**Background**

Medicinal chemistry groups run dozens of small test reactions a week in sealed glass vials. An oil bath takes hours for each one, and loading by hand ties up a chemist. They need a single-mode microwave synthesizer with a 24-vial autosampler that works through a batch overnight.

**Goals**

- Heat one sealed vial at a time with 0 to 300 W at 2.45 GHz, to 250 °C and 20 bar, stirred at up to 500 rpm.
- Measure temperature and pressure throughout, and cool the vial with air afterwards.
- Change vials within 60 s, unattended.
- If pressure runs away, vent below 30 bar, even without power.
- If a vial breaks, keep its 10 mL out of the waveguide and electrics. The user cleans up without tools.

**Constraints**

- Vial: 16 x 90 mm, lip 19 mm, snap cap 21 mm with a 10 mm window over a 2.5 mm septum; 50 g filled.
- Fume-hood space: 650 mm deep, 450 mm wide and 850 mm high, with its own cables but without mains cord and hoses. Solvent vapour is present.
- Mass: 35 kg at most, for two people to lift.
- Supply: 120 V, 750 W at most. Cooling air at 1.7 bar by 6 mm tube; 12 mm extraction hose.
- IEC 61010-1; microwave leakage at most 5 mW/cm² at 50 mm.
- Volume: 200 a year.
- Built cost: 7,000 dollars, with tooling written off over five years.
- We are an instrument maker with our own assembly and test floor and a small machine shop. Within a day's drive are foundries, moulders, sheet-metal and machining firms, extruders, spring and rubber makers, board assemblers, gear cutters and platers, and we buy catalogue parts freely.

# The design

**Holding 20 bar on a glass lip**

The pressure load shapes this machine, so I start there. The septum is shut in its cap, so gas can creep under it as far as the edge of the lip. I therefore count its full 18.9 mm diameter: 281 mm² x 2 MPa = 561 N. The clamp has to press harder than that.

The obvious clamp pushes down from the sampler's column. Its lift rail stands 128 mm from the vial's axis, so 610 N would put 78 N m into the column and load a lift that otherwise raises 15 N. Instead, the head grips the neck that the vial hangs in. Four claws hook under a ring on the neck while a ram presses the cap, and the force closes within the head and the neck. The claws are 420 stainless steel, since a polymer may craze in some solvents and let go of a vial under pressure.

The head only rests on its lift nut, which can slide 6.5 mm. When the ram pushes, the head rises off the nut, and the column feels none of the clamp's force.

Four springs set the force. Each has 1.7 mm wire, 13 active coils and a free length of 45.4 mm, and is fitted at 33.6 mm on 0.6 mm of shims. Together they have about 46 N/mm: 11.8 x 46 = 543 N preload, and the ram's last 1.5 mm brings it to 612 N. A vial that sits 0.6 mm low or high changes that by 28 N. Sleeves stop the springs after 3.2 mm, at 690 N. Above the sealing pressure the springs should yield, the septum lift and vapour leave, with or without power.

The ram has an M6 thread in a bronze nut. At a friction of 0.12, 640 N takes 340 N mm. The 0.11 N m gearmotor gives about 420 N mm through a 17:68 gear pair. The thread's friction angle of 8° exceeds its lead angle of 3.4°, so the clamp holds with the power off. A load cell inside the ram feels only the septum, through the cap's window, at about 6.6 N a bar.

**Twenty-four vials over one port**

Racks beside the base don't fit. The tray is 118 mm wide and needs 88 mm of sideways travel; with a 363 mm base that makes 569 mm against 450. The sampler goes on top, at the rear.

A swinging arm sweeps one arc and can't reach four rows. A gantry could, but its head would have to return exactly to the cavity's axis for every clamping. I move the racks instead and let the head only rise and fall. Four racks of six vials ride on a cross slide. The farthest place is 188.5 mm behind the port and the outer rows are 42 mm off centre; the travels are 190 and ±44 mm.

Both table axes use bought steppers with 8 mm lead screws. Forty newtons need 40 x 8/2π = 51 N mm, roughly double with friction, at 375 rpm. With full vials the slides weigh under 5 kg; reaching 50 mm/s in 0.1 s takes 2.5 N, so 40 N is ample. Fully forward, the tray with its racks and 24 vials of 50 g, about 2.1 kg, hangs 147 mm ahead of its one carriage: 2.1 x 9.81 x 0.147 = 3.0 N m. That carriage is therefore a long size 12. Two 9 mm rails, 221 mm apart, carry the cross slide.

The lift has a 4 mm lead and 100 N. It raises a vial's bottom 35 mm above the rack. Against the screw's friction the light head turns it with 4 N mm at most, and the idle motor's detent holds 15, so I leave out a brake.

Two fingers grip the cap. The drive's 0.08 N m, shared by both at 38 mm, gives about 1 N each. At a friction of 0.5 they hold 1 N against a vial of 0.5 N. After release the open fingers rest on a guard round the neck, and the gripper floats up 36 mm while the clamp goes on down.

**Keeping waves, liquid and vapour in**

A waveguide ring surrounds the 78 mm cavity and feeds it through seven slots. The sheet parts are laser-cut 304, rolled or bent where needed, and welded. The vial enters through a 16.5 mm tube, which cuts off at 10.6 GHz. At 2.45 GHz that is about 1.9 dB/mm, or 90 dB over 48 mm when empty. Liquid standing in the tube reduces this: 10 mL fill its whole length, and a polar solvent may then carry waves out. The 16 mm vial allows no narrower bore, so a lower fill or a shield that reaches above the liquid must be calculated for that. A contact spring closes the joint round the attenuator, and three switches sense its locked lugs. They act on two separate mains relays.

A PTFE liner and cup catch a broken vial. The attenuator turns back 30° and lifts out, and cup and liner follow by hand. The infrared sensor looks up through a sealed window. Cooling air rises round that window through six jets and leaves under the floor to the extraction hose. A belt turns two magnets round the sight tube, driven by a small stepper.

The magnetron gets all the air of one fan through a sintered nylon duct. At 0.65 m³/min, 230 W of heat warms it by 18 K.

**Structure, making and assembly**

The deck and column spine are aluminium, together about 1,090 cm³. In steel of the same sizes they would add 5.6 kg and bring the machine to about 37.5 kg, over the limit.

Only the two shells and the top insert get injection moulds, in flame-retardant PC-ABS. Thermoforming needs cheaper tools, but it gives no lip joint, screw bosses or slotted grille without added pieces and routing. Five years of production carry the moulds. At 200 a year, the cost aim rules out moulds for the sampler's covers, so these are folded and painted sheet. Blocks and brackets are milled aluminium, and rails, lead-screw motors, supplies and switches are bought.

The cavity is welded first, then fitted with stirrer and magnetron and set on the chassis. Its legs have 1.25 mm of play each way, and a gauge on the deck posts centres it under the head before they are tightened. Shells, deck, column and rack module follow. Countersunk screws bring the sampler back to the same place after service.

Mains stays in the base. The sampler gets only 24 V, by a power plug that fits no data socket. The head's leads run in one 14 mm loom, with a free loop for the stroke.

**Check against the brief**

- 24 vials: four racks of six, all within the travels; met.
- Measuring and cooling: the infrared sensor and the load cell read throughout, and the jets cool the vial; accuracy and cooling time are to be tested.
- Air and extraction: met at the base, with a fitting for 6 mm tube and a 12 mm pipe for the hose; missed at the head, which has no hose yet.
- Vial change in 60 s: about 1,310 mm at 50 mm/s is 26 s, two ram strokes take 11 s and the fingers 2 s. That makes 39 s, met by calculation.
- 300 W: the magnetron is rated for 600 W; how much reaches the vial, and how near 0 W it runs steadily, is to be measured.
- 750 W input: 300 W output, 230 W heat and 33 W filament make 563 W. The rest must cover supply losses and the 24 V load; to be measured.
- 250 °C: the sensor reads to 300 °C. Septum, neck and claws are to be tested hot. The cap is polypropylene, which melts near 165 °C, so its temperature has to be calculated first.
- 20 bar: the lowest clamp force, 584 N, balances 20.8 bar. Springs that are 5% weak would use up that margin, so each set is measured and shimmed to its 543 N preload, with up to 1.2 mm under each spring. Their weak rate then costs only 2 N, which leaves 20.7 bar; to be tested.
- Venting below 30 bar: missed. The springs reach their stops at 690 N, or 24.6 bar, and the septum must have lifted by then; to be tested. That counts the full lip; sealed at the vial's 12.4 mm mouth, 30 bar push with only 121 mm² x 3 MPa = 363 N, and nothing yields. The ram's foot must move the seal to the lip's outer edge, so that gas reaches nearly the full area. For 690 N at 30 bar the seal must lie outside a diameter of 17.1 mm. That leaves a ring 0.9 mm wide under 12 MPa, pressed through a cap 1.5 mm thick that spreads the force inward. Foot, cap and septum have to be worked out together and tried hot.
- 500 rpm: the magnets turn at 600 rpm. Whether the stir bar follows, 39 mm above them, is to be tested; there is no encoder, and a stalled bar goes unseen until a sensor is found for it.
- Broken vial: seals and cup are in place; to be tested. Attenuator, cup and liner come out without tools.
- Space: about 590 mm deep and 402 mm wide with cables. The column is 705 mm high, and the loom rises to about 750 mm. Met, against 650, 450 and 850 mm.
- Mass: 31.9 kg estimated against 35 kg, without the head's hose. That margin is under a tenth, so the first machine must be weighed.
- Leakage and IEC 61010-1: to be tested.
- Cost: not costed; parts, labour and tooling must be summed against 7,000 dollars. Folded covers, bought axes and only three moulded pieces serve it.

Three weak spots stay open. The column's slot is open to vapour and needs a sealing strip. The clamping height must be taught within 0.5 mm, which calls for a gauge. The base's fans move hood air past mains and 4 kV parts, whose ignition risk is still to be assessed.

One hazard I don't accept. A lifted septum vents at the head, where a motor's brushes can light the vapour. The machine therefore runs only in its fume hood, as its manual and a label on it must say (the label isn't drawn yet), and the clamp's motor is brushless.

Two needs are missed here. The gripper's motor still has brushes: a brushless one that gives 0.08 N m has to be found for its 12 x 10 mm seat, or the seat drawn anew. The head also needs a hose to the extraction, whose flow, joint with the exhaust pipe's hose and path over the 309 mm stroke have to be worked out.

Neither of these is in the model that follows yet, nor is the ram's new foot. All three hold up its release.

design.py (build123d, millimetres) builds the pieces and their assembly, and ends with product, the parts list, where each made piece names the folder of its shop programs. Its other words: bodies: what moves as one, the first standing still; joins: how the copies of a body hold; joints: a tree, each at 0 in the pose drawn; stops: copies that meet at the end of a range; couples: gears, screws, belts and cables; followers: pushed along until they touch; springs: their two ends; cables: drawn only; order: each copy with the way it comes from, and how far; show: about six seconds of the product at work; beside: lies by the product; pushed: stays until it is moved on; yearly: how many are made in a year; spec: the ratings, loads, sizes and flows of such a product; drives: what moves each axis; tools: tool points with their payload. Part 1 of 5:

FILE: design.py
"""Single-mode microwave synthesizer with a 24-vial autosampler.

+x runs from the nose to the rear and the cavity's axis is x = y = 0. The base, the deck and the column
are drawn about that axis, the rack module about its own middle plane, the head about its mouth.
"""
import math
from contextlib import contextmanager
from functools import cache

from build123d import *


# ---- Shells
WALL = 4
HALF_WIDTH = 181  # at the seam; also the radius of the nose
NOSE_X = -7  # centre of the nose at the seam
TUB_X = 14  # centre of the nose below the cove
REAR_X = 245
BOTTOM_Z = 12
SEAM_Z = 162
SEAM_GAP = 1.2
LIP_T, LIP_H = 1.8, 4  # tongue of the lip joint
SIDE_DRAFT, REAR_DRAFT, DRAFT = 5.3, 3, 1.5
CORNER_R = 6
COVE_FOOT, COVE_ROOT_R, COVE_ROOT_TURN = 132, 3, 62  # the cove leaves the tub at this height, by a radius that turns so many degrees
COVE = [(139, 6), (146, -0.5), (154, -5), (SEAM_Z, NOSE_X)]  # height, centre of the nose
COVE_INSIDE = [(141, 6), (147.5, -0.5), (155, -5), (SEAM_Z, NOSE_X)]
VENT_TOP, VENT_FALL_X, VENT_END_X = 50, -105, -33  # the arch over the grille
VENT_COUNT, VENT_STEP, VENT_W = 45, 3.2, 4.6
ROOF_TILT = 1.2  # the top falls toward the nose
ROOF_EDGE, ROOF_CROWN = (172, 198.5), (90, 209.7)  # radius, height
WELL_R, WELL_HALF, WELL_WAIST_X, WELL_Z = 96, 89, 70, 201  # the sunken bed of the top insert
WELL_FLOOR = 3.5
WELL_OPENING = 146
INSERT_TOP, INSERT_WALL, INSERT_GAP, INSERT_EDGE_R = 216.5, 3, 0.8, 5.5
DISH_D, PORT_D, PORT_Z = 140, 108, 210
INSERT_SCREW = (108, 0)
REAR_OPENING = (150, 30, 190)  # half width, bottom, top
REVEAL_X, REVEAL_HALF, REVEAL_ROOT = 233.6, 152.5, 212  # the ribs round that opening, which close up to the rear panel
FEET = [(x, side * y) for x, y in ((-60, 118), (215, 140)) for side in (-1, 1)]

# ---- Keypad, about the nose's centre, and display
KEYPAD_T, KEY_H = 0.5, 0.8
MEMBRANE_T = 0.3  # the switch layer under the keypad
KEYPAD_R, KEYPAD_END = (98, 169), 7
KEY = (14, 17)  # an oval key, along and across the machine
NUMBER_KEYS = [(x, y - 19.8 * k) for x, y in ((-10, -113), (-28, -110), (-46.5, -103.5)) for k in range(3)] + [(-64.5, -93.5), (-64.5, -115), (-63.5, -136.5)]
ARC_KEYS = [(-63.5, 136.5), (-79, 126)] + [(x, side * y) for x, y in ((-94.5, 114), (-109, 101), (-122, 85)) for side in (-1, 1)]
HALF_KEYS = [(-124, 40.5, 16, 14), (-150, 1.2, 13.5, 19)]  # x, flat side, width, length: arrows, start and stop
DISPLAY_X, DISPLAY_Z = -133, 185
DISPLAY_WINDOW = (24, 73)
DISPLAY_HOLES = [(DISPLAY_X + x, y) for x in (-27.5, 27.5) for y in (-46.5, 46.5)]
DISPLAY_FRONT, PANE_T = 7.6, 1.5
KEYPAD_TAIL = (-60, 108)  # slot for the keypad's flat lead

# ---- Chassis and rear panel
CHASSIS_Z, CHASSIS_T, CHASSIS_X, CHASSIS_R, CHASSIS_END = 20, 4, 7, 151, 231
CHASSIS_TOP = CHASSIS_Z + CHASSIS_T
PANEL_X, PANEL_T, PANEL_HALF, PANEL_TOP, PANEL_FOOT = 232, 1.5, 158, WELL_Z - WELL_FLOOR, (212, 113)
PANEL_BRIM, PANEL_TONGUE = (219, 150), 10  # the top flange; its tongue reaches so far past the two rear shell posts
SERVICE_HOLE = 40  # the infrared sensor and its block come off downward through it, and the stir belt after them
PANEL_FACE = PANEL_X + PANEL_T
PANEL_SCREWS = [(220, y) for y in (-100, 15, 100)]
DECK_POSTS = [(62, 135), (208, 124), (104, -65), (192, -65)]
SHELL_POSTS = [(40, -79), (40, 79), (194, -40), (194, 14)]
DECK_POST_D, SHELL_POST_D = 18, 12
FANS = [(66, 139), (-42, 74)]  # y, z; the first is the magnetron's
DUCT_WALL, DUCT_FLANGE, DUCT_BOSS, DUCT_GAP = 4, 2, 9, 6
DUCT_SEAL_W, DUCT_SEAL_T = 6, 8  # foam: it is squeezed by a quarter, and by 9 to 41% wherever the cavity is set
FAN, FAN_T, FAN_HOLES = 80, 25, [(u, v) for u in (-35.75, 35.75) for v in (-35.75, 35.75)]
GRILLE_RINGS, GRILLE_W = (18, 24, 30, 36), 4
INLET, INLET_HOLES, INLET_PINS = (-122, 136), [(-20, 0), (20, 0)], -13.5  # IEC 60320 C14
DATA_SOCKET, POWER_SOCKET, PRINTER_SOCKET = (-132, 174), (-96, 174), (-45, 140)
D_SUB = {"E": (17, 12.5), "A": (25.3, 16.65), "B": (39, 23.5)}  # D-sub shells: length, half the pitch of the jack posts
SENSOR_SOCKET, AIR_INLET, EARTH_STUD = (5, 135), (100, 62), (-122, 85)
EARTH_SCREWS, TAG_L = [(210, -130), (191, 40)], 14  # in the chassis, for the wires from the earth stud and to the magnetron
HV_SUPPLY, HV_SIZE = (104, -120), (160, 62, 125)
HV_HOLES = [(x, y) for x in (-86, 86) for y in (-20, 20)]
LV_SUPPLY, LV_SIZE = (134, 38), (97, 159, 30)
LV_HOLES = [(x, y) for x in (-38.5, 38.5) for y in (-58.5, 58.5)]
FILTER, FILTER_HOLES = (62, -48), [(0, -26), (0, 26)]
VALVE, VALVE_HOLES = (140, 136), [(-26, 0), (26, 0)]
BOARD_T = 1.6
BASE_BOARD_AT, BASE_BOARD = (-98, 0), (70, 110)
BASE_BOARD_HOLES = [(x, y) for x in (-31, 31) for y in (-51, 51)]
BOARD_GAPS = (5, 40)  # under the power board, and between it and the control board
POWER_BOARD_Z = CHASSIS_TOP + BOARD_GAPS[0]
CONTROL_BOARD_Z = POWER_BOARD_Z + BOARD_T + BOARD_GAPS[1]
RELAY_BOARD_AT, RELAY_BOARD = (-10, -45), (80, 50)
RELAY_BOARD_HOLES = [(x, y) for x in (-36, 36) for y in (-21, 21)]
RELAY_PLUGS = {"coils": (-34, 0), "mains in": (10, -0.5), "mains out": (31, -0.5)}
POWER_PLUGS = {"24 V": (26, -10), "sampler": (26, -40), "stirrer": (25, 2), "fan 2": (27, 12), "fan 1": (27, 20), "valve": (27, 28), "interlock A": (26, 38), "interlock B": (-24, 27),
               "power set": (10, 46), "link": (-28, 0), "relays": (-28, -32)}
CONTROL_PLUGS = {"link": (-28, 0), "infrared": (27, 6), "probe": (27, -26), "display": (0, 24), "keypad": (0, 47), "sampler": (-2, -42), "printer": (8, -42)}

# ---- Cavity and waveguide
SKIN = 1.5
CAVITY_R, RING_R = 39, 80  # bore of the cavity; outside of the waveguide ring
CAVITY_Z, GUIDE_H, GUIDE_W = 96, 86, 43  # the feed has the bore of a WR340 guide
CAVITY_TOP = CAVITY_Z + GUIDE_H + SKIN
GUIDE_Z = CAVITY_Z + GUIDE_H / 2
SLOT_ANGLES, SLOT_W, SLOT_L = [40 + 42 * k for k in range(7)], 6, 62
REFLECTOR_ANGLES = (-24, -48)
FEED_X, ANTENNA_X, ANTENNA_HOLE = (77, 166), 146, 30
MAGNETRON_STUDS = [(ANTENNA_X + x, GUIDE_Z + z) for x in (-17.5, 17.5) for z in (-52, 52)]
MAGNETRON_EARS, MAGNETRON_Y, YOKE = (50, 115), GUIDE_W / 2 + SKIN, (80, 56, 84)
THERMOSTAT, THERMOSTAT_HOLES = (ANTENNA_X, 54), [(-12, 0), (12, 0)]
FLOOR_HOLES = (29, 32.5), 24  # radii, and the count on each; they lie outside the stirrer's ring
PLENUM_R, PLENUM_Z = (25.5, 36.5), 87.5  # the closed channel under those holes
EXHAUST_AT, EXHAUST_D, EXHAUST_WALL, EXHAUST_BEND, EXHAUST_END = (12, 32), 12, 1, 26, 256  # its pipe, out through the rear panel
EXHAUST_Z = PLENUM_Z - EXHAUST_BEND
LEG_ANGLES, LEG_R, LEG_HOLE_R, LEG_W, LEG_T = (50, 130, 270), (58, 74, 96), 88, 20, 2.5
LEG_HOLE = 6.5  # it leaves 1.25 each way: a gauge on the deck posts sets the lock ring on the head's axis before the legs are tightened
LEG_WASHER = (4.3, 12, 1.6)
LOCK_SCREWS = (63, 6)  # radius, count
LOCK_R, LOCK_H, LOCK_CAP_T = 68, 10.5, 3
LUG_ANGLES, LUG_R, LUG_W, LUG_TWIST = (30, 150, 270), 48, 16, 30
INTERLOCK_R, INTERLOCK_Z = 57.2, CAVITY_TOP + 4  # a locked lug presses its lever 1.3 past the switching point
INTERLOCK_HOLES, INTERLOCK_TABS = [(INTERLOCK_R, y) for y in (-7.25, 2.25)], (-10.5, -2.5, 5.5)
LEVER_PIVOT, LEVER_FREE = (LUG_R + 1.25, -11), 21  # it springs out so many degrees when the lug leaves it
LUG_Z = (INTERLOCK_Z + 0.3, CAVITY_TOP + LOCK_H - 0.2)
ATTENUATOR_D, ATTENUATOR_TOP, PLUG_D, PLUG_Z = 84, 201, 68, 162
CONTACT_D, CONTACT_GROOVE = 2.2, (87.6, 2.4)  # coil of the contact spring; diameter and depth of its seat
GUARD_D, GUARD_TOP, GUARD_GAP = (52, 58), 212, 25
BRIM_R, BRIM_T = (39, 51.5), 1.5  # the attenuator's raised rim, which stays 2 clear of the port's wall
HANDLE_W, HANDLE_TOP = 7, 215
NECK_TOP, NECK_BORE, NECK_RIM, NECK_GROOVE, NECK_FOOT = 210, 16.5, (24.4, 3), 20, 186
NECK_THREAD = (22, 1, 12)  # M22 x 1, and its length
NECK_END, UNDERCUT = 208.5, 15  # the neck's end inside its ring; the slope of the ring's underside and of the hooks
LINER_D, CUP_D, CUP_H, CUP_FLOOR, NOZZLE_D, SIGHT_BORE = (68.5, 77.2), (64, 67), 62, 2, 25, 11
LINER_SEAT_D, LINER_SEAT_TOP, LINER_FOOT_D = (74.8, 77.8), 106, 74.4  # the seat ends 2 under the wall's slots
SEAT_LEAD_ANGLE, SEAT_LEAD_L = 15, 2  # its lead-in for the liner's O-ring, which it squeezes by 0.4 (ISO 3601-2)
NOZZLE_TOP, NOZZLE_STEM_D, NOZZLE_PORTS, WINDOW = 115, 17.5, (3, 110), (15, 1)  # diameters and heights
NOZZLE_THREAD = (24, 1, 103, 108)  # M24 x 1, from and to
JET_CAP_D, JET_CAP_ROOF, JET_CAP_EYE = 29, 3, 12
JET_COUNT, JET_D, JET_R, JET_LEAN = 6, 2, 10, 10  # the jets meet the shoulder of the vial's bottom, and wash up its wall
SIGHT_TUBE_TOP = 102
O_RINGS = {"Plug O-ring": (64, 2.5), "Liner O-ring": (71, 2), "Nozzle O-ring": (12.5, 1.5), "Window O-ring": (12, 1.5)}  # bore and cord
PLUG_GROOVE, LINER_GROOVE, TUBE_GROOVE = (64.4, 176, 3.2), (71.6, 102, 2.7), (12.7, 99.5, 2)  # root, height and width of their grooves
WINDOW_SILL = NOZZLE_TOP - WINDOW[1] - 1.2  # the ring under the window is squeezed by a fifth
PORT_SEAL, PORT_SEAL_Z = (98, 118, 6), CAVITY_TOP + LOCK_H + LOCK_CAP_T  # bore, outside, thickness
CUP_Z = CAVITY_Z + 1  # the air leaves over the cup's rim, down its outside, and through the floor's holes into the plenum

# ---- Stirrer
STIR_BEARING_Z, STIR_BELT_Z, STIR_TOP = 81, 84, 93
STIR_MOTOR_X, STIR_RING_D, STIR_PULLEY_D, STIR_CORD = 50, 48, 24, 2
STIR_MAGNETS, MAGNET_H = [(-17.5, 0), (17.5, 0)], 6  # one with its north up, one with its south
STIR_SET_SCREW_Z = 89.5
SENSOR_BLOCK_Z, SENSOR_SHELF, SIGHT_TUBE_END = (48, 76), 4, 66
SENSOR_BLOCK, AIR_PORT_Z, TUBE_SCREW_Z = (12, 15), 61, 71  # half sizes of its tower
NEMA11_HOLES = [(x, y) for x in (-11.5, 11.5) for y in (-11.5, 11.5)]

# ---- Deck and cross slide
DECK_X, DECK_Y, DECK_Z, DECK_T = (65, 327), (-132, 148), 217, 8
DECK_TOP = DECK_Z + DECK_T
BED_X, BED_Z = (74, 321), 223.5  # the machined bed of the rails
DECK_ARM_X, DECK_ARM_Y = (-30, 68), (102, 178)  # under the column
CROSS_RAILS, CROSS_RAIL_L = (86, 307), 220
CROSS_BLOCKS = (-36, 36)
CROSS_STOPS = [(x, y) for x in (CROSS_RAILS[0] + 8.5, CROSS_RAILS[1] - 8.5) for y in (-98, 98)]
CROSS_REACH, CROSS_AT = 44, -28  # travel to each side of the port; where the module stands
STOP_SLEEVE = (7, 4)
NEMA17, NEMA17_HOLES = 42.3, [(x, y) for x in (-15.5, 15.5) for y in (-15.5, 15.5)]
BRACKET_T, BRACKET_AXIS, BRACKET_HOLES = 8, 21.5, (-8, 8)
NUT_HOLES, NUT_FLANGE = [(8, 0), (0, 8), (-8, 0), (0, -8)], 3.5
NUT_BLOCK, NUT_BLOCK_T = 22, 10
TABLE_LEAD = 8  # of the cross screw and the rack screw
CROSS_SCREW_X, CROSS_MOTOR_Y, CROSS_SCREW_L = 290, 76, 130
CROSS_SCREW_Z = DECK_Z - BRACKET_AXIS
BLADE_Y, BLADE_T, BLADE_W, BLADE_HOLES = 6, 8, 20, (-5.5, 5.5)  # the cross nut block, through the deck's slot
HOME_SWITCH, HOME_HOLES = (28, 10, 9), (-9, 1)
CROSS_HOME = (CROSS_SCREW_X - 21.5, -30)
CROSS_FLAG_SCREWS = [(BLADE_Y + y, CROSS_SCREW_Z - 7) for y in (-5, 5)]
BOX_T, BOX_X = 1.5, (247, 327)
BOARD_BOX_Y, DRIVE_COVER_Y = (-25, 146), (-75, -25.3)
MOTION_BOARD_AT, MOTION_BOARD = (286, 60), (70, 160)
MOTION_BOARD_HOLES = [(x, y) for x in (-31, 31) for y in (-75, 75)]
MOTION_PLUGS = {"24 V": (26, -48), "data": (28, -24), "rack": (28, 0), "cross": (-28, 25), "cross home": (-28, -56), "lift": (-28, 52), "head": (0, 68)}
BOX_SPACERS, DRIVE_COVER_SPACER = (55, 5), 40
MOTION_BOARD_Z = DECK_Z - BOX_SPACERS[0] - BOARD_T
BOX_Z, DRIVE_COVER_Z = MOTION_BOARD_Z - BOX_SPACERS[1] - BOX_T, DECK_Z - DRIVE_COVER_SPACER - BOX_T
DRIVE_COVER_HOLES = [(256, -62), (318, -62)]
BOX_PORTS, LOOM_PORT, LIFT_PORT = [(y, 182) for y in (12, 36, 60)], (295, 204), (262, 188)
PORT_SMALL, PORT_LARGE = (8, 5), (20, 15)  # hole and bore of the grommets
TIE_IN = BOX_T + 1.5

# ---- Rack module, about its middle plane
MODULE_X, MODULE_HALF, MODULE_T = (62.5, 321.5), 62, 1.2
MODULE_Z, MODULE_LOW, MODULE_HIGH, MODULE_STEP_X = 227, 274, 314, 220.5
RAIL_NOTCHES, RAIL_NOTCH_TOP = [(79.5, 99), (294, 313)], 235
STEP_VENTS = (15, 7, 3, 16)  # count, pitch, width, height
PLATE_X, PLATE_HALF, PLATE_Z, PLATE_T = (MODULE_X[0] + MODULE_T, MODULE_X[1]), MODULE_HALF - MODULE_T, 233.5, 8
PLATE_TOP, PLATE_MID, PLATE_SINK = PLATE_Z + PLATE_T, PLATE_Z + PLATE_T / 2, 3
SIDE_SCREWS, END_SCREWS = (73, 317), (-47, 47)
BACK_T, BACK_SCREW_TOP = 1.5, 305
MODULE_SOCKET = (-14, 260)  # y, z
BAR_Y, BAR_W, BAR_X, BAR_STEP = -14, 20, (61.5, 304), (200, 271)
RACK_RAIL_X, RACK_RAIL_L, RACK_BLOCK_X = 183.5, 240, 88
BAR_Z = PLATE_TOP + 13
RACK_SCREW_Y, RACK_MOTOR_X, RACK_SCREW_L, RACK_NUT_X = 19, 285, 220, 274
MOTOR_SEAT_Z = PLATE_TOP - 3
RACK_SCREW_Z = MOTOR_SEAT_Z + BRACKET_AXIS
RACK_NUT_SCREWS = (258.5, 267)
STEADY_X, STEADY_HALF, STEADY_HOLES = (64, 71), 16, (-11.5, 11.5)
RACK_HOME = (280, BAR_Y - 21)
FLAG_T, FLAG_GAP = 2, 2  # the steel flags pass so near the faces of the 5 mm home switches
RACK_FLAG_X, RACK_FLAG_SCREWS = (276, BAR_X[1]), [(288, 264), (299, 264)]
RACK_TRAVEL = 190
TRAY_X, TRAY_HALF, TRAY_Z, TRAY_TOP, TRAY_T = (BAR_X[0], 205), 59, 276, 316, 2
TRAY_LIP_Z, TRAY_FRONT_SCREWS = 262, [(BAR_Y + y, 268) for y in (-5, 5)]
RACK, RACK_X, RACK_PITCH, VIAL_PITCH, RACK_BORE = (135, 26, 84), 131, 28, 23, 16.5
RACK_ROWS = [(k - 1.5) * RACK_PITCH for k in range(4)]
VIAL_PLACES = [(k - 2.5) * VIAL_PITCH for k in range(6)]
RACK_PINS = [(-2 * VIAL_PITCH, 6), (2 * VIAL_PITCH, -6)]
RACK_PIN, RACK_PIN_SINK = (4.2, 10), 9  # point and countersink catch a rack that is set down 4 mm aside
RACK_TOP = TRAY_Z + TRAY_T + RACK[2]
TRAY_SCREWS = [(x, BAR_Y) for x in (76, 121, 171)]
VIAL_D, VIAL_L, VIAL_LIP, CAP_D, CAP_H = 16, 90, 7, 21, 11  # the 10 mL pressure vial; its mouth and its cap's top lie 7 and 11 over the face that it hangs on
LIP_D, CAP_EDGE, SEPTUM_T, CAP_WINDOW = 19, 3, 2.5, 10

# ---- Column and lift
COLUMN_X, COLUMN_Y, COLUMN_TOP, COLUMN_T = (-29, 47), (104, 176), 705, 1.5
COLUMN_SLOT, COLUMN_SLOT_TOP = 20, 662
COLUMN_SCREW_Y, COLUMN_SCREWS = 160, (682, 550, 471, 300)
SPINE_X, SPINE_Y, SPINE_TOP = (COLUMN_X[0] + COLUMN_T + 0.2, COLUMN_X[1] - COLUMN_T), (108, 175), 701
SPINE_SEAT_X, SPINE_WEB_Y, SPINE_LEG = -18, 169, (36.5, 151)
SPINE_FEET = [(-22.65, 116), (-22.65, 167), (41, 168)]
SPINE_DOWELS = [(-22.65, 141), (41, 157)]
SPINE_PORT = (2, 258, 14, 30)  # x, z, width, height
SPINE_CLIPS = [(8, 330), (8, 600)]
LIFT_Y, LIFT_SCREW_X, LIFT_SCREW_L, LIFT_MOTOR_Z = 128, 20, 437, 658
LIFT_LEAD = 4  # the head's weight turns the screw with 4 N mm at most, and the idle motor's detent holds 15
LIFT_RAIL_Z, LIFT_RAIL_L = 437.5, 375
DOWEL_D, DOWEL_L, DOWEL_TIGHT, DOWEL_SLIP = 3, 8, 2.99, 3.03  # ISO 2338 pins, and their reamed holes
RAIL_DOWELS, RAIL_DOWEL_OUT = [(LIFT_Y - 6 - DOWEL_D / 2, LIFT_RAIL_Z + h) for h in (-175, 175)], 2.5  # the rail's side lies against them
LIFT_PLATE_T, LIFT_PLATE_SCREWS = 8, (116, 158)
LIFT_HOME = (147.5, 612)  # y, z
LIFT_RANGE, CLAMP_LIFT = (-191, 118), -190  # the height for clamping is taught, within 0.5 of this
NUT_GUIDES, NUT_GUIDE_L = NUT_HOLES[1::2], 10  # two shoulder screws on which the lift nut slides
NUT_FLOAT = NUT_GUIDE_L - NUT_FLANGE  # the head only rests on that nut, and the clamp lifts it off by 3.1, 4.2 at most

# ---- Head: heights above its mouth
HEAD_Z, HEAD_R, HEAD_H, HEAD_T = 394, 31, 135, 1.2
HEAD_SEAM, HEAD_REAR_X, HEAD_REAR_R = (15, 16.2), 50, 30
FRONT_WRAP, FRONT_FLAT, FRONT_FOLD = 138, 2, 3  # the front cover's arc, and the flat and the radius that lead to the arm
ARM_END_Y, ARM_UNDER = 102, 26
ARM_T, ARM_Y, ARM_FOOT = 10, (30, 142), 25
LID_H, LID_T = 128, 6
LID_SCREWS, FLOOR_Y = (62, 90), 34
FLOOR_MID, LID_MID = ARM_UNDER + LID_T / 2, LID_H + LID_T / 2
FRONT_COVER_SCREWS = [(y, h) for y in (44, 83) for h in (FLOOR_MID, LID_MID)]
REAR_COVER_SCREWS = [(14, LID_MID), (83, LID_MID), (44, FLOOR_MID), (83, FLOOR_MID)]
GLAND_AT = (35, 0)
LIFT_BLOCK_H, LIFT_NUT_H, LIFT_NUT_SCREWS = 79, 46, (-7, 7)
CARRIAGE_DOWELS = [(LIFT_Y - 13.5 - DOWEL_D / 2, LIFT_BLOCK_H + h) for h in (-12, 12)]  # the carriage's side lies against them
LIFT_FLAG, LIFT_FLAG_SCREWS = ((116, 150.5), (105, 133)), [(122, 119), (136, 119)]

# ---- Clamp
CLAMP_R, CLAMP_DOWELS, CLAMP_SCREWS = 27.5, [(0, -24), (0, 24)], (24, (0, 112, 248))  # the screws' radius and angles
# The nose hangs on the block by four sprung rods. They yield at 540 N with 46 N/mm, and a sleeve in each spring stops them at 690 N.
SPRING_RODS, ROD_D, ROD_HOLE = [(-17, 17), (17, -17), (17, 17), (-17, -17)], 4, 4.2
SPRING_ROD_L, ROD_WASHER, RELIEF_SLEEVE_D, RELIEF_TRAVEL = 60, (4.3, 9, 0.8), 6, 3.2
RELIEF_WIRE, RELIEF_D, RELIEF_COILS, RELIEF_FREE = 1.7, 10, 13, 45.4
RELIEF_SHIM = (6.2, 10, 0.6)  # bore, outside, and thickness for springs of nominal force: each set is measured, and gets 0 to 1.2 for its preload
NOSE_H, NOSE_SQUARE, NOSE_CHAMFER = (31, 41, 52), 38, 4
CLAMP_BLOCK_H, CLAMP_PLATE_T, CLAMP_CHAMBER = (52, 71), 6, (41, 61.5)
CLAMP_PLATE_TOP = CLAMP_BLOCK_H[1] + CLAMP_PLATE_T
RELIEF_FITTED = NOSE_H[2] + SPRING_ROD_L - ROD_WASHER[2] - CLAMP_PLATE_TOP
CLAMP_TAIL, CLAMP_TAIL_SCREWS = (-16, 54), [(35.5, 61.5), (48, 61.5)]
CLAMP_TAIL_DOWELS = [(33.5, 55.5), (50.5, 67.5)]
CLAMP_BEARING, CLAMP_BEARING_H, CLAMP_SEAT_D, CLAMP_SHOULDER_D = 6902, 53, 27.99, 25
CLAMP_DISC_H, CLAMP_GEAR_H, CLAMP_GEAR_T, RING_GEAR_D = 62, 63.5, 5, 38
GEAR_MODULE, RING_TEETH, PINION_TEETH, GRIPPER_TEETH, BACKLASH = 0.5, 68, 17, 24, 0.08
PINION_H = (64, 70.5)
CLAMP_MOTOR_X = -GEAR_MODULE * (RING_TEETH - PINION_TEETH) / 2
CLAMP_MOTOR_HOLES = [(x * 8.5 / math.sqrt(2), y * 8.5 / math.sqrt(2)) for x in (-1, 1) for y in (-1, 1)]
# The ram's stroke, which its encoder counts: the claws are shut at 1.4 and locked from 1.5 on. At 1.7 its foot meets the cap and lifts the head, at 3 the hooks bear, and by 4
# the septum has given. The last 1.5 go into the relief springs: 610 N, and 580 to 640 N for a vial set that is 0.6 lower or higher.
# Sealed at the lip's edge, the septum holds up to 22 to 24 bar; above that ram and head rise, and it lifts and reseals. Sealed at the vial's mouth, it stays shut at 30.
RAM_D, RAM_CAM_D, RAM_H, RAM_STEM_H, RAM_TRAVEL = 20, 21.6, (18.7, 50), 63, 5.5
RAM_WAIST, RAM_LAND_H, RAM_RAMP = (17.8, 39.5, 45.8), 47, 1.4  # the claws' tails lie in the waist when open, and against the land over it when shut
RAM_KEY_H, RAM_KEY_R, KEY_PIN_OUT, LOAD_CELL_H = 38.5, 5.8, 4, (26, 33)  # the key pin stands out, to be drawn
BUTTON_H, PROBE_D, PROBE_H = RAM_H[0] + 0.5, 8.4, RAM_H[0] - (CAP_H - VIAL_LIP - SEPTUM_T) - 0.2  # the probe dents the septum by 0.2
CELL_SCREW_H, CELL_LEAD_H, RAM_SLOT_W = LOAD_CELL_H[1] + 2.5, sum(LOAD_CELL_H) / 2, 3.1
CLAW_PIVOT, CLAW_W, CLAW_CAM_H, CLAW_SPRING_H = (13.5, 34.5), 13, 25, 24
CLAW_BACK, CLAW_TAIL, NOSE_PIN_L, DRIFT_D, HOOK_GAP = 17.5, (42, 45.5), 22, 3.2, 1.3  # the hooks pass so far under the neck's ring
RING_SPRING_D = 2
CLAW_OPEN = math.degrees(math.asin((RAM_CAM_D - RAM_D) / 2 / (CLAW_PIVOT[1] - CLAW_CAM_H)))
CLAW_PLAY = 1  # so many degrees further open, a tail meets the waist

# ---- Gripper
GRIPPER_X, FINGER_T, FINGER_W = 38, 3, 3.5
SHAFT_Y = GEAR_MODULE * GRIPPER_TEETH / 2
SHAFT_FLAT = CAP_D / 2 - SHAFT_Y
FINGER_PATH = [(-46, -26.25), (-25.25, -26.25), (-25.25, -14.5), (-8, -1.5), (0, -1.5)]  # from its shaft
FINGER_SCREWS, FINGER_TAB = (5, 12), (6.5, 16)
FINGER_PAD, FINGER_SHAFT_D, BUSH_L = (10, 0.5, 3), 6, 10
GRIPPER_H, GRIPPER_MOTOR_H, GRIPPER_GEAR_H, GRIPPER_GEAR_T = (40, 62), 58.5, 62.2, 5
GRIPPER_MOTOR_HOLES, GRIPPER_PAD = [(-4.5, 0), (4.5, 0)], 4
FLOAT_Y, FLOAT_RAIL_H, FLOAT_RAIL_L, FLOAT_BLOCK_H, FLOAT_TRAVEL = 41, 72.5, 75, 50, 38
FLOAT_STOPS = [(FLOAT_Y + 6.5, FLOAT_BLOCK_H - 14), (FLOAT_Y + 6.5, FLOAT_BLOCK_H + 14 + FLOAT_TRAVEL)]
GRIPPER_SHUT, GRIPPER_OPEN = 0.7, 19  # on a cap; and on the stop, where the fingers pass between the claws and the covers, and the encoder is zeroed
ANCHOR_D, ANCHOR_H, ANCHOR_ENDS, ANCHOR_NECK = 2, 37.5, (-9.5, 8.5), (-7.9, 1.3)  # a pin across each finger shaft, for the spring and the stop
GRIPPER_STOP = (5, 7)  # the lug between those pins, behind the shafts

# ---- Standard sizes
PITCH = {1.6: 0.35, 2: 0.4, 2.5: 0.45, 3: 0.5, 4: 0.7, 5: 0.8, 6: 1}
CLEAR = {1.6: 1.8, 2: 2.4, 2.5: 2.9, 3: 3.4, 4: 4.5, 5: 5.5, 6: 6.6}
RAILS = {  # miniature profile rails
    7: dict(high=4.8, waist=5.8, pitch=15, screw=2, hole=2.4, head=4.2, sink=2.3, top=8, gap=1.5, wide=17, long=22.5, steel=13.5, along=8, across=12, deep=2.5),
    9: dict(high=6.5, waist=7.4, pitch=20, screw=3, hole=3.5, head=6, sink=3.5, top=10, gap=2, wide=20, long=28.9, steel=18.9, along=10, across=15, deep=3),
    12: dict(high=8, waist=10, pitch=25, screw=3, hole=3.5, head=6, sink=4.5, top=13, gap=3, wide=27, long=45.4, steel=32.4, along=20, across=20, deep=3.5),
}
HEADS = {  # diameter and height
    "ISO4762": {1.6: (3, 1.6), 2: (3.8, 2), 2.5: (4.5, 2.5), 3: (5.5, 3), 4: (7, 4), 5: (8.5, 5)},
    "ISO7380": {3: (5.7, 1.65), 4: (7.6, 2.2), 6: (10.5, 3.3)},
    "ISO7045": {2: (4, 1.6), 2.5: (5, 2.1), 3: (5.6, 2.4), 4: (8, 3.1)},
    "TAPPING": {2.2: (4.2, 1.83)},
}
SHOULDER_SCREWS = {3: (2, 4, 5, 2), 4: (3, 7, 7, 3)}  # thread and its length, diameter and height of the head
KEYS = {1.6: 1.5, 2: 1.5, 2.5: 2, 3: 2.5, 4: 3, 5: 4, 6: 5}
NUTS = {3: (5.5, 2.4), 4: (7, 3.2), 12: (18, 6)}  # across flats, height
CLINCH = {3: (4.2, 6.3, 1.5), 4: (5.4, 7.9, 2)}  # shank, body, height
EDGE_BREAK = 0.3  # on cut edges that a hand meets
BEARINGS = {688: (8, 10.6, 11.2, 16, 5), 6802: (15, 17.9, 18.5, 24, 5), 6902: (15, 19.2, 19.8, 28, 7)}  # bore and rim of each ring, and the width
UP, DOWN, AFT, FORE, FAR, NEAR = (0, 0, 1), (0, 0, -1), (1, 0, 0), (-1, 0, 0), (0, 1, 0), (0, -1, 0)
ON_END = (Align.CENTER, Align.CENTER, Align.MIN)
CUT = Mode.SUBTRACT


# ---------------------------------------------------------------- features that many pieces share

def slope(degrees):
    return math.tan(math.radians(degrees))


def polar(r, degrees):
    return r * math.cos(math.radians(degrees)), r * math.sin(math.radians(degrees))


def about(centre, offsets):
    return [(centre[0] + u, centre[1] + v) for u, v in offsets]


def at_z(z, points):
    return [(x, y, z) for x, y in points]


def at_y(y, points):
    return [(x, y, z) for x, z in points]


def at_x(x, points):
    return [(x, y, z) for y, z in points]


def facing(point, way, across=None):
    """A place whose z axis points the given way."""
    return Plane(point, across or (FAR if way[0] else AFT), way).location


def block(x, y, z, mode=Mode.ADD):
    with Locations((min(x), min(y), min(z))):
        Box(abs(x[1] - x[0]), abs(y[1] - y[0]), abs(z[1] - z[0]), align=Align.MIN, mode=mode)


def pegs(points, way, d, length, mode=Mode.ADD, draft=0):
    with Locations(*[facing(p, way) for p in points]):
        if draft:
            Cone(d / 2, d / 2 - length * slope(draft), length, align=ON_END, mode=mode)
        else:
            Cylinder(d / 2, length, align=ON_END, mode=mode)


def holes(points, way, d, depth):
    pegs(points, way, d, depth, CUT)


def drilled(points, way, d, depth):
    """Blind holes that end in the drill's point."""
    holes(points, way, d, depth)
    with Locations(*[facing(Vector(p) + Vector(way) * depth, way) for p in points]):
        Cone(d / 2, 0, d / 2 * slope(31), align=ON_END, mode=CUT)


def tapped(points, way, m, depth):
    """Blind threads, drilled three pitches deeper than they are tapped."""
    drilled(points, way, round(m - PITCH[m], 2), depth + 3 * PITCH[m])
    holes(points, way, m, depth)


def counterbored(points, way, m, depth, head, sink):
    holes(points, way, CLEAR[m], depth)
    holes(points, way, head, sink)


def countersunk(points, way, m, depth):
    """For ISO 10642 heads."""
    holes(points, way, CLEAR[m], depth)
    with Locations(*[facing(p, way) for p in points]):
        Cone(1.12 * m, 0, 1.12 * m, align=ON_END, mode=CUT)


def lead_in(points, way, d, size=0.5):
    """Chamfers the mouths of bores."""
    with Locations(*[facing(p, way) for p in points]):
        Cone(d / 2 + size, d / 2, size, align=ON_END, mode=CUT)


def seat(points, way, d, depth, size=0.5):
    """A bore for a bearing, bush or pilot, with its lead-in."""
    holes(points, way, d, depth)
    lead_in(points, way, d, size)


def dowel_holes(points, way, out=DOWEL_L / 2):
    """Blind holes for dowels that stand so far out."""
    drilled(points, way, DOWEL_TIGHT, DOWEL_L - out + 0.8)


def outline(points, plane=Plane.XY, r=0):
    """A polygon with its corners rounded by r, or each by a third number of its own."""
    with BuildSketch(plane) as face:
        Polygon(*[p[:2] for p in points], align=None)
        for u, v, *own in points:
            if radius := own[0] if own else r:
                fillet(face.vertices().sort_by_distance((u, v, 0))[0], radius)
    return face.sketch


def turned(points, mode=Mode.ADD):
    """Revolves a half section of (radius, height) about z."""
    revolve(outline(points, Plane.XZ), Axis.Z, mode=mode)


def pull(sketch, way, length, mode=Mode.ADD):
    extrude(sketch, amount=length, dir=way, mode=mode)


def walk(start, heading, moves):
    """The places and headings along a path; a move is a length, or (radius, angle) to the left."""
    marks = [(Vector(start), heading)]
    for move in moves:
        radius, turn = move if isinstance(move, tuple) else (0, 0)
        chord = 2 * radius * math.sin(math.radians(abs(turn) / 2)) if turn else move
        place, heading = marks[-1]
        marks.append((place + Vector(polar(chord, heading + turn / 2)), heading + turn))
    return marks


def band(start, heading, moves, t, plane):
    """The section of bent or rolled sheet along its middle line."""
    marks = walk(start, heading, moves)
    sides = [[place + Vector(polar(side * t / 2, way + 90)) for place, way in marks] for side in (-1, 1)]
    with BuildSketch(plane) as face:
        with BuildLine():
            for side in sides:
                for k, move in enumerate(moves):
                    if isinstance(move, tuple):
                        TangentArc(side[k], side[k + 1], tangent=polar(1, marks[k][1]))
                    else:
                        Line(side[k], side[k + 1])
            for end in (0, -1):
                Line(sides[0][end], sides[1][end])
        make_face()
    return face.sketch


def strip(points, t, plane):
    """The section of sheet with square bends of radius t, through the corners of its middle line."""
    legs = [Vector(b) - Vector(a) for a, b in zip(points, points[1:])]
    moves = []
    for k, leg in enumerate(legs):
        if k:
            moves.append((1.5 * t, math.copysign(90, legs[k - 1].cross(leg).Z)))
        moves.append(leg.length - 1.5 * t * ((k > 0) + (k < len(legs) - 1)))
    return band(points[0], math.degrees(math.atan2(legs[0].Y, legs[0].X)), moves, t, plane)


def folded(x, y, z, t, fore=0, aft=0, near=0, far=0, gap=0.2):
    """A tray with its outside at x, y and z; each wall rises to its own height, and the corners are relieved."""
    flat_x = (x[0] + 2 * t * bool(fore), x[1] - 2 * t * bool(aft))
    flat_y = (y[0] + 2 * t * bool(near), y[1] - 2 * t * bool(far))
    between = (y[0] + (t + gap) * bool(near), y[1] - (t + gap) * bool(far))
    block(flat_x, flat_y, (z, z + t))
    for top, edge, inward in ((fore, x[0], 1), (aft, x[1], -1)):
        if top:
            middle = edge + inward * t / 2
            pull(strip([(middle, top), (middle, z + t / 2), (middle + inward * 3 * t, z + t / 2)], t, along_y(flat_y[0])), FAR, flat_y[1] - flat_y[0])
            block((edge, edge + inward * t), between, (z + 2 * t, top))
    for top, edge, inward in ((near, y[0], 1), (far, y[1], -1)):
        if top:
            middle = edge + inward * t / 2
            pull(strip([(middle, top), (middle, z + t / 2), (middle + inward * 3 * t, z + t / 2)], t, Plane.YZ.offset(flat_x[0])), AFT, flat_x[1] - flat_x[0])
            block(x, (edge, edge + inward * t), (z + 2 * t, top))


def break_edges(sheet, longer=20):
    """Breaks the long cut edges of a sheet on both sides."""
    sides = {}
    for face in sheet.faces():
        for edge in face.edges().filter_by(lambda edge: edge.length > longer):
            sides.setdefault(edge, []).append(face.normal_at(edge @ 0.5))
    chamfer([edge for edge, normals in sides.items() if abs(normals[0].dot(normals[-1])) < 0.5], EDGE_BREAK)


def rounded(x, y, plane, r):
    return outline([(x[0], y[0]), (x[1], y[0]), (x[1], y[1]), (x[0], y[1])], plane, r)


def level(z):
    return Plane.XY.offset(z)


def span(middle, length):
    return middle - length / 2, middle + length / 2


def hexagon(across, z, height, mode=Mode.ADD):
    with BuildSketch(level(z)) as face:
        RegularPolygon(across / 2, 6, major_radius=False)
    pull(face.sketch, UP, height, mode)


def turned_by(degrees, points):
    return [tuple(Vector(p).rotate(Axis.Z, degrees))[:2] for p in points]


def along_y(y):
    """The xz plane at y."""
    return Plane.XZ.offset(-y)


def rail_holes(size, length):
    count = int((length - 16) // RAILS[size]["pitch"]) + 1
    return [(k - (count - 1) / 2) * RAILS[size]["pitch"] for k in range(count)]


def carriage_holes(size):
    return [(a * RAILS[size]["along"] / 2, b * RAILS[size]["across"] / 2) for a in (-1, 1) for b in (-1, 1)]


def flank(teeth, radius, thinner):
    """Half the angle of a 20 degree involute tooth at a radius."""
    pitch = GEAR_MODULE * teeth / 2
    involute = lambda a: math.tan(a) - a
    base = pitch * math.cos(math.radians(20))
    return math.degrees((math.pi * GEAR_MODULE / 2 - thinner) / (2 * pitch) + involute(math.radians(20)) - involute(math.acos(min(base / radius, 1))))


def toothed(teeth, root, tip, thinner):
    """The outline of involute teeth between two radii, with a tooth on +x."""
    base = max(root, GEAR_MODULE * teeth / 2 * math.cos(math.radians(20)))
    flanks = [[polar(r, side * flank(teeth, r, thinner)) for r in (base, (base + tip) / 2, tip)] for side in (-1, 1)]
    with BuildSketch() as tooth:
        with BuildLine():
            for points in flanks:
                ThreePointArc(*points)
            Line(flanks[0][-1], flanks[1][-1])
            Polyline(flanks[0][0], *[polar(root - 0.2, side * flank(teeth, base, thinner)) for side in (-1, 1)], flanks[1][0])
        make_face()
    with BuildSketch() as face:
        Circle(root)
        with PolarLocations(0, teeth):
            add(tooth.sketch)
    return face.sketch


def d_bore(d, flat):
    """A round bore with a flat toward +y, flat from the axis."""
    with BuildSketch() as face:
        Circle(d / 2)
        with Locations((0, flat)):
            Rectangle(d, d, align=(Align.CENTER, Align.MIN), mode=CUT)
    return face.sketch


# ---------------------------------------------------------------- shells

def plan(z, centre, half, rear, corner):
    """The base's outline: a round nose, straight sides and a square stern."""
    with BuildSketch(Plane.XY.offset(z)) as face:
        with BuildLine():
            Polyline((centre, half), (rear, half), (rear, -half), (centre, -half))
            ThreePointArc((centre, -half), (centre - half, 0), (centre, half))
        make_face()
        fillet(face.vertices().group_by(Axis.X)[-1], corner)
    return face.sketch


def half_width(z):
    return HALF_WIDTH - (SEAM_Z - z) * slope(SIDE_DRAFT)


def lower_plan(z, centre, inset, corner=2):
    return plan(z, centre, half_width(z) - inset, REAR_X - (SEAM_Z - z) * slope(REAR_DRAFT) - inset, max(CORNER_R - inset, corner))


def seam_plan(z, inset):
    return plan(z, NOSE_X, HALF_WIDTH - inset, REAR_X - inset, max(CORNER_R - inset, 2))


def tub(inset, floor, top, edge):
    with BuildPart() as body:
        loft([lower_plan(z, TUB_X, inset, max(edge + 0.5, 2)) for z in (floor, top)], ruled=True)
        fillet(body.edges().group_by(Axis.Z)[0], edge)
    return body.part


def cove(rows, inset):
    """The nose's overhang on its rounded root, whose radius is one wall more inside."""
    r = COVE_ROOT_R + inset
    root = [(COVE_FOOT + rise, TUB_X - r + back) for back, rise in (polar(r, COVE_ROOT_TURN * k / 4) for k in range(5))]
    for sections in (root, root[-1:] + rows):
        loft([lower_plan(z, centre, inset) for z, centre in sections])


def arch_radius():
    return ((VENT_END_X - VENT_FALL_X) ** 2 + (VENT_TOP - BOTTOM_Z) ** 2) / (2 * (VENT_TOP - BOTTOM_Z))


def arch_height(x):
    return VENT_TOP - arch_radius() + math.sqrt(arch_radius() ** 2 - max(x - VENT_FALL_X, 0) ** 2)


def grille_recess(inset, floor, edge):
    """What lies under the arch and outside the grille's wall."""
    radius, centre = arch_radius() + inset - WALL, VENT_TOP - arch_radius()
    with BuildPart() as recess:
        with BuildSketch(Plane.XZ):
            with Locations((VENT_FALL_X, centre)):
                Circle(radius)
                Rectangle(HALF_WIDTH, radius, align=(Align.MAX, Align.MIN))
        extrude(amount=HALF_WIDTH, both=True)
        add(tub(inset, floor, SEAM_Z, edge), mode=CUT)
    return recess.part


@cache
def lower_skin():
    """The lower shell's outside."""
    with BuildPart() as skin:
        add(tub(0, BOTTOM_Z, COVE_FOOT, 5))
        cove(COVE, 0)
        add(grille_recess(WALL, BOTTOM_Z, 4), mode=CUT)
    return skin.part


@cache
def lower_room():
    """The lower shell's inside, with the pads that carry the chassis."""
    with BuildPart() as room:
        add(tub(WALL, BOTTOM_Z + WALL, COVE_FOOT, 1.5))
        cove(COVE_INSIDE, WALL)
        add(grille_recess(2 * WALL, BOTTOM_Z + WALL, 1.2), mode=CUT)
        pegs(at_z(BOTTOM_Z + 2, FEET), UP, 11, CHASSIS_Z - BOTTOM_Z - 2, CUT, DRAFT)
        for side in (-1, 1):
            inner = side * (REAR_OPENING[0] - 10)
            loft([rounded((REVEAL_X + lean, REAR_X), sorted((inner, side * (REVEAL_HALF + 1.5 - lean))), level(z), 0) for z, lean in ((CHASSIS_Z, 0), (SEAM_Z, 1.5))], ruled=True, mode=CUT)
    return room.part

@cache
def lower_openings():
    """The notch for the rear panel and the holes of the feet's screws."""
    half, bottom, _ = REAR_OPENING
    flare = (SEAM_Z - bottom) * slope(DRAFT)
    with BuildPart() as openings:
        top = SEAM_Z + 2 * LIP_H
        pull(outline([(flare - half, bottom, 6), (half - flare, bottom, 6), (half, top), (-half, top)], Plane.YZ.offset(PANEL_X - 6)), AFT, 30)
        pegs(at_z(CHASSIS_Z + 1, FEET), DOWN, CLEAR[4] + 0.4, CHASSIS_Z, draft=1)
    return openings.part


@cache
def vent_slots():
    """The grille's slots, which run on under the floor."""
    slots = []
    radius = half_width(BOTTOM_Z) - WALL - 3
    for k in range(VENT_COUNT):
        angle = 180 + (k - (VENT_COUNT - 1) / 2) * VENT_STEP
        rise = arch_height(TUB_X + polar(radius, angle)[0] + VENT_W / 2) - BOTTOM_Z + 0.5
        with BuildPart() as slot:
            with BuildSketch(Plane((*about((TUB_X, 0), [polar(radius, angle)])[0], BOTTOM_Z - 1), (*polar(1, angle), 0), UP)):
                Rectangle(18, VENT_W)
            extrude(amount=rise, taper=1)
        slots.append(slot.part)
    return slots


@cache
def lower_lip():
    with BuildPart() as lip:
        loft([seam_plan(SEAM_Z, WALL - LIP_T), seam_plan(SEAM_Z + LIP_H, WALL - LIP_T + 0.15)], ruled=True)
        loft([seam_plan(SEAM_Z, WALL), seam_plan(SEAM_Z + LIP_H, WALL - 0.15)], ruled=True, mode=CUT)
        for side in (-1, 1):
            drafted(REVEAL_X + 5, side * (REVEAL_HALF - 1.7), SEAM_Z, (6.6, 3), LIP_H - 0.4, r=0.5)
    return lip.part


@cache
def make_lower_shell():
    with BuildPart() as shell:
        add(lower_skin())
        add(lower_room(), mode=CUT)
        add(lower_lip())
        add(lower_openings(), mode=CUT)
        add(vent_slots(), mode=CUT)
    return shell.part


def roof_height(r):
    return ROOF_EDGE[1] + (ROOF_EDGE[0] - r) * (ROOF_CROWN[1] - ROOF_EDGE[1]) / (ROOF_EDGE[0] - ROOF_CROWN[0])


def roof_place():
    """Where the axis of the roof's cone stands, tilted toward the nose."""
    return Pos(NOSE_X, 0, SEAM_Z) * Rot(0, -ROOF_TILT, 0) * Pos(0, 0, -SEAM_Z)


def round_the_nose(section, length, mode=Mode.ADD):
    """Sweeps a half section at +y round the nose and along both sides."""
    revolve(section, Axis.Z, 180, mode=mode)
    pull(section, AFT, length, mode)
    pull(section.mirror(Plane.XZ), AFT, length, mode)


def hood(inset):
    """The upper shell's form, less inset all round."""
    edge = ROOF_EDGE[0] - 0.75 * inset
    with BuildSketch(Plane.YZ) as section:
        with BuildLine():
            start, corner = (HALF_WIDTH + 0.4 - inset, SEAM_Z - 7), (edge, roof_height(edge) - inset)
            ThreePointArc(start, (HALF_WIDTH - 2.1 - inset, SEAM_Z + 16 - inset / 5), corner)
            Polyline(corner, (ROOF_CROWN[0] - 10, roof_height(ROOF_CROWN[0] - 10) - inset), (0, roof_height(ROOF_CROWN[0] - 10) - inset), (0, start[1]), start)
        make_face()
        fillet(section.vertices().sort_by_distance((*corner, 0))[0], 1.5 if inset else 3)
    with BuildPart() as swept:
        round_the_nose(section.sketch, REAR_X + 30)
    with BuildPart() as body:
        add(roof_place() * swept.part)
        stern = Plane((REAR_X - inset, 0, SEAM_Z), FAR, (1, 0, slope(REAR_DRAFT)))
        split(bisect_by=stern, keep=Keep.BOTTOM)
        if not inset:
            face = body.faces().sort_by(Axis.X)[-1]
            fillet([e for e in face.edges() if e.center().Z > SEAM_Z], 2.5)
        split(bisect_by=Plane.XY.offset(SEAM_Z + (SEAM_GAP if not inset else 0)))
    return body.part


def well_plan(z, grow, rear):
    """The outline of the top insert's bed: round at the port, narrower behind it."""
    shoulder = polar(WELL_R + grow, 84.5)
    with BuildSketch(Plane.XY.offset(z)) as face:
        with BuildLine():
            side = [(NOSE_X + shoulder[0], shoulder[1]), (WELL_WAIST_X, WELL_HALF + grow), (rear, WELL_HALF + grow)]
            Polyline(*side, *[(x, -y) for x, y in side[::-1]])
            ThreePointArc(side[0], (NOSE_X - WELL_R - grow, 0), (side[0][0], -side[0][1]))
        make_face()
        fillet([v for v in face.vertices() if abs(v.X - WELL_WAIST_X) < 1], 200)
    return face.sketch


def well(floor, grow):
    with BuildPart() as body:
        loft([well_plan(floor + rise, grow + rise * slope(DRAFT), REAR_X + 10) for rise in (0, 25)], ruled=True)
    return body.part


def drafted(x, y, z, size, height, mode=Mode.ADD, r=2):
    """An upright block that narrows away from z."""
    with BuildSketch(Plane((x, y, z), AFT, UP if height > 0 else DOWN)) as face:
        RectangleRounded(*size, r)
    extrude(face.sketch, amount=abs(height), taper=DRAFT, mode=mode)


@cache
def upper_skin():
    """The upper shell's outside."""
    with BuildPart() as skin:
        add(hood(0))
        add(well(WELL_Z, 0), mode=CUT)
    return skin.part


@cache
def upper_room():
    """The upper shell's inside with its rebate, bosses and openings."""
    half, _, top = REAR_OPENING
    pane = DISPLAY_Z + DISPLAY_FRONT + PANE_T
    with BuildPart() as room:
        add(hood(WALL))
        drafted(REVEAL_X + 1.6, 0, REVEAL_ROOT, (3.2, 2 * REVEAL_HALF), top - REVEAL_ROOT - 0.5, CUT, 1)
        for side in (-1, 1):
            drafted(REVEAL_X + 7, side * (REVEAL_HALF - 1.7), REVEAL_ROOT, (14, 4.4), SEAM_Z + 1 - REVEAL_ROOT, CUT, 1.5)
        loft([seam_plan(SEAM_Z, WALL - LIP_T - 0.3), seam_plan(SEAM_Z + LIP_H, WALL - LIP_T - 0.1)], ruled=True)
        add(well(WELL_Z - WELL_FLOOR, WELL_FLOOR), mode=CUT)
        pegs(at_z(PANEL_TOP + 0.5, SHELL_POSTS[:2]), DOWN, SHELL_POST_D + 1, PANEL_T + 0.5, CUT, DRAFT)  # as thick as the panel's tongue on the other two
        pegs(at_z(WELL_Z + 6, DISPLAY_HOLES), DOWN, 6, WELL_Z + 6 - DISPLAY_Z, CUT, 1)
        for bosses, depth in ((DISPLAY_HOLES[:2], 8.5), (DISPLAY_HOLES[2:], 17)):
            pegs(at_z(DISPLAY_Z - 0.01, bosses), UP, 1.8, depth, draft=0.5)
        drafted(DISPLAY_X, 0, WELL_Z + 6, (DISPLAY_WINDOW[0] + 7, DISPLAY_WINDOW[1] + 7), pane - WELL_Z - 6, CUT, 4)
        drafted(DISPLAY_X, 0, pane - 1, (DISPLAY_WINDOW[0] + 1, DISPLAY_WINDOW[1] + 1), 20)
        drafted(*KEYPAD_TAIL, WELL_Z - 4, (4, 16), 16, r=1.5)
        pegs([(*INSERT_SCREW, WELL_Z)], DOWN, 10.5, 9, CUT, DRAFT)
        pegs([(*INSERT_SCREW, WELL_Z - 10)], UP, 5, 12)
        pegs([(0, 0, WELL_Z - 6)], UP, WELL_OPENING, 10, draft=3)
        pegs(at_z(WELL_Z - 6, DECK_POSTS), UP, DECK_POST_D + 4, 22, draft=DRAFT)
        pegs(at_z(WELL_Z - 6, SHELL_POSTS), UP, CLEAR[4] + 0.6, 10, draft=DRAFT)
        pull(outline([(-half, SEAM_Z), (half, SEAM_Z), (half - 1, top, 6), (1 - half, top, 6)], Plane.YZ.offset(PANEL_X - 6)), AFT, 30)
    return room.part


@cache
def make_upper_shell():
    with BuildPart() as shell:
        add(upper_skin())
        add(upper_room(), mode=CUT)
    return shell.part


def insert_form(inset, bottom):
    top, rear = INSERT_TOP - inset, REAR_X - (WELL_Z - SEAM_Z) * slope(REAR_DRAFT) - inset
    with BuildPart() as body:
        loft([well_plan(z, -INSERT_GAP - inset - (z - WELL_Z) * slope(1), rear - (z - WELL_Z) * slope(REAR_DRAFT)) for z in (bottom, top)], ruled=True)
        stern = body.faces().sort_by(Axis.X)[-1].edges().sort_by(Axis.Y)
        fillet([*body.edges().group_by(Axis.Z)[-1], stern[0], stern[-1]], INSERT_EDGE_R - inset)
    return body.part


@cache
def insert_skin():
    """The top insert's outside: the dish, the port and the screw's recess."""
    with BuildPart() as skin:
        add(insert_form(0, WELL_Z))
        rise = (INSERT_TOP - PORT_Z) / (DISH_D - PORT_D) * 2
        turned([(0, WELL_Z - 1), (PORT_D / 2 - 0.4, WELL_Z - 1), (PORT_D / 2, PORT_Z, 1.5), (DISH_D / 2 + 2, INSERT_TOP + 2 * rise), (0, INSERT_TOP + 2 * rise)], CUT)
        pegs([(*INSERT_SCREW, INSERT_TOP + 1)], DOWN, 12.5, INSERT_TOP - WELL_Z - 2, CUT, DRAFT)
    return skin.part


@cache
def insert_room():
    """The top insert's inside and the holes for the deck's posts."""
    with BuildPart() as room:
        add(insert_form(INSERT_WALL, WELL_Z - 2))
        turned([(0, WELL_Z - 3), (PORT_D / 2 + 2.4, WELL_Z - 3), (PORT_D / 2 + 3, PORT_Z - 2, 1.5), (DISH_D / 2 + 4, INSERT_TOP - 1.5), (0, INSERT_TOP - 1.5)], CUT)
        pegs([(*INSERT_SCREW, INSERT_TOP)], DOWN, 17.5, INSERT_TOP - WELL_Z + 3, CUT, DRAFT)
        pegs([(*INSERT_SCREW, WELL_Z - 1)], UP, CLEAR[4] + 0.2, 6, draft=1)
        pegs([(x, y, WELL_Z + 5) for x, y in DECK_POSTS if abs(y) < WELL_HALF], UP, DECK_POST_D + 3, 14, draft=DRAFT)
    return room.part


@cache
def make_top_insert():
    with BuildPart() as insert:
        add(insert_skin())
        add(insert_room(), mode=CUT)
    return insert.part


def key_plane(x, y, lift):
    r, fall = math.hypot(x, y), roof_height(0) - roof_height(1)
    normal = Vector(x / r * fall, y / r * fall, 1).normalized()
    return Plane(Vector(x, y, roof_height(r) + lift), Vector(FAR).cross(normal), normal)


def key_outlines(inset):
    """Place and outline of each key."""
    ovals = [(x, y, KEY[0], KEY[1] / 2, 0) for x, y in NUMBER_KEYS + ARC_KEYS]
    halves = [(x, side * flat, width, length, side) for x, flat, width, length in HALF_KEYS for side in (-1, 1)]
    keys = []
    for x, y, width, length, side in ovals + halves:
        with BuildSketch() as key:
            Ellipse(width / 2 - inset, length - inset)
            if side:
                split(bisect_by=Plane((0, side * inset, 0), AFT, (0, side, 0)))
                fillet(key.vertices().filter_by_position(Axis.Y, -2, 2), 2)
        keys.append((x, y, key.sketch))
    return keys


@cache
def keypad_form(lift):
    """A body whose top lies so far above the roof, about the roof's own axis."""
    inner, outer, foot = KEYPAD_R[0] - 12, KEYPAD_R[1] + 12, roof_height(KEYPAD_R[1] + 12) - 6
    with BuildPart() as form:
        round_the_nose(outline([(0, foot), (outer, foot), (outer, roof_height(outer) + lift), (inner, roof_height(inner) + lift), (0, roof_height(inner) + lift)], Plane.YZ), KEYPAD_END + 12)
    return form.part


def keypad_outline(openings=True):
    keys = [Pos(x, y) * key for x, y, key in key_outlines(0)] if openings else []
    with BuildSketch() as face:
        for radius, mode in ((KEYPAD_R[1], Mode.ADD), (KEYPAD_R[0], CUT)):
            add(plan(0, 0, radius, KEYPAD_END + 9, 1), mode=mode)
        split(bisect_by=Plane.YZ.offset(KEYPAD_END), keep=Keep.BOTTOM)
        fillet(face.vertices().group_by(Axis.X)[-1], 2)
        with Locations((DISPLAY_X - NOSE_X + 0.8, 0)):
            RectangleRounded(*DISPLAY_WINDOW, 2, mode=CUT)
        for key in keys:
            add(key, mode=CUT)
    return face.sketch


@cache
def make_keypad():
    """The membrane's keys stand through it, since a film as thin as theirs can't be held for trimming."""
    face = keypad_outline()
    with BuildPart() as film:
        add(keypad_form(MEMBRANE_T + KEYPAD_T))
        add(keypad_form(MEMBRANE_T), mode=CUT)
        pull(face, UP, INSERT_TOP, Mode.INTERSECT)
    return film.part


def make_key_membrane():
    """Its keys are embossed in its own top film of 0.15, each over a snap dome."""
    face, feet, tops = keypad_outline(openings=False), key_outlines(0.1), key_outlines(1.3)
    with BuildPart() as layer:
        add(keypad_form(MEMBRANE_T))
        for (x, y, foot), (_, _, top) in zip(feet, tops):
            loft([key_plane(x, y, 0) * foot, key_plane(x, y, MEMBRANE_T + KEYPAD_T + KEY_H) * top], ruled=True)
        add(keypad_form(0), mode=CUT)
        pull(face, UP, INSERT_TOP, Mode.INTERSECT)
    return layer.part


def make_display_pane():
    with BuildPart() as pane:
        with BuildSketch():
            RectangleRounded(DISPLAY_WINDOW[0] + 8, DISPLAY_WINDOW[1] + 8, 2)
        extrude(amount=PANE_T)
    return pane.part


# ---------------------------------------------------------------- chassis and rear panel

def leg_holes():
    return [polar(LEG_HOLE_R, angle) for angle in LEG_ANGLES]


def make_chassis():
    m4 = FEET + EARTH_SCREWS + leg_holes() + about(HV_SUPPLY, HV_HOLES) + about(FILTER, FILTER_HOLES) + about(VALVE, VALVE_HOLES)
    m3 = about(BASE_BOARD_AT, BASE_BOARD_HOLES) + about(RELAY_BOARD_AT, RELAY_BOARD_HOLES)
    with BuildPart() as chassis:
        pull(plan(CHASSIS_Z, CHASSIS_X, CHASSIS_R, CHASSIS_END, 6), UP, CHASSIS_T)
        for d, points in ((4, m4), (3, m3), (CLEAR[6], DECK_POSTS), (CLEAR[4], SHELL_POSTS + PANEL_SCREWS), (CLEAR[3], about(LV_SUPPLY, LV_HOLES)), (SERVICE_HOLE, [(0, 0)])):
            holes(at_z(CHASSIS_Z, points), UP, d, CHASSIS_T)
    return chassis.part


def d_shape(long, wide, plane):
    """The outline of a D connector."""
    return outline([(-long / 2, wide / 2), (1.5 - long / 2, -wide / 2), (long / 2 - 1.5, -wide / 2), (long / 2, wide / 2)], plane, 2)


def d_sockets():
    return [(DATA_SOCKET, "E"), (POWER_SOCKET, "A"), (PRINTER_SOCKET, "B")]


def jack_posts():
    return [(y + side * D_SUB[shell][1], z) for (y, z), shell in d_sockets() for side in (-1, 1)]
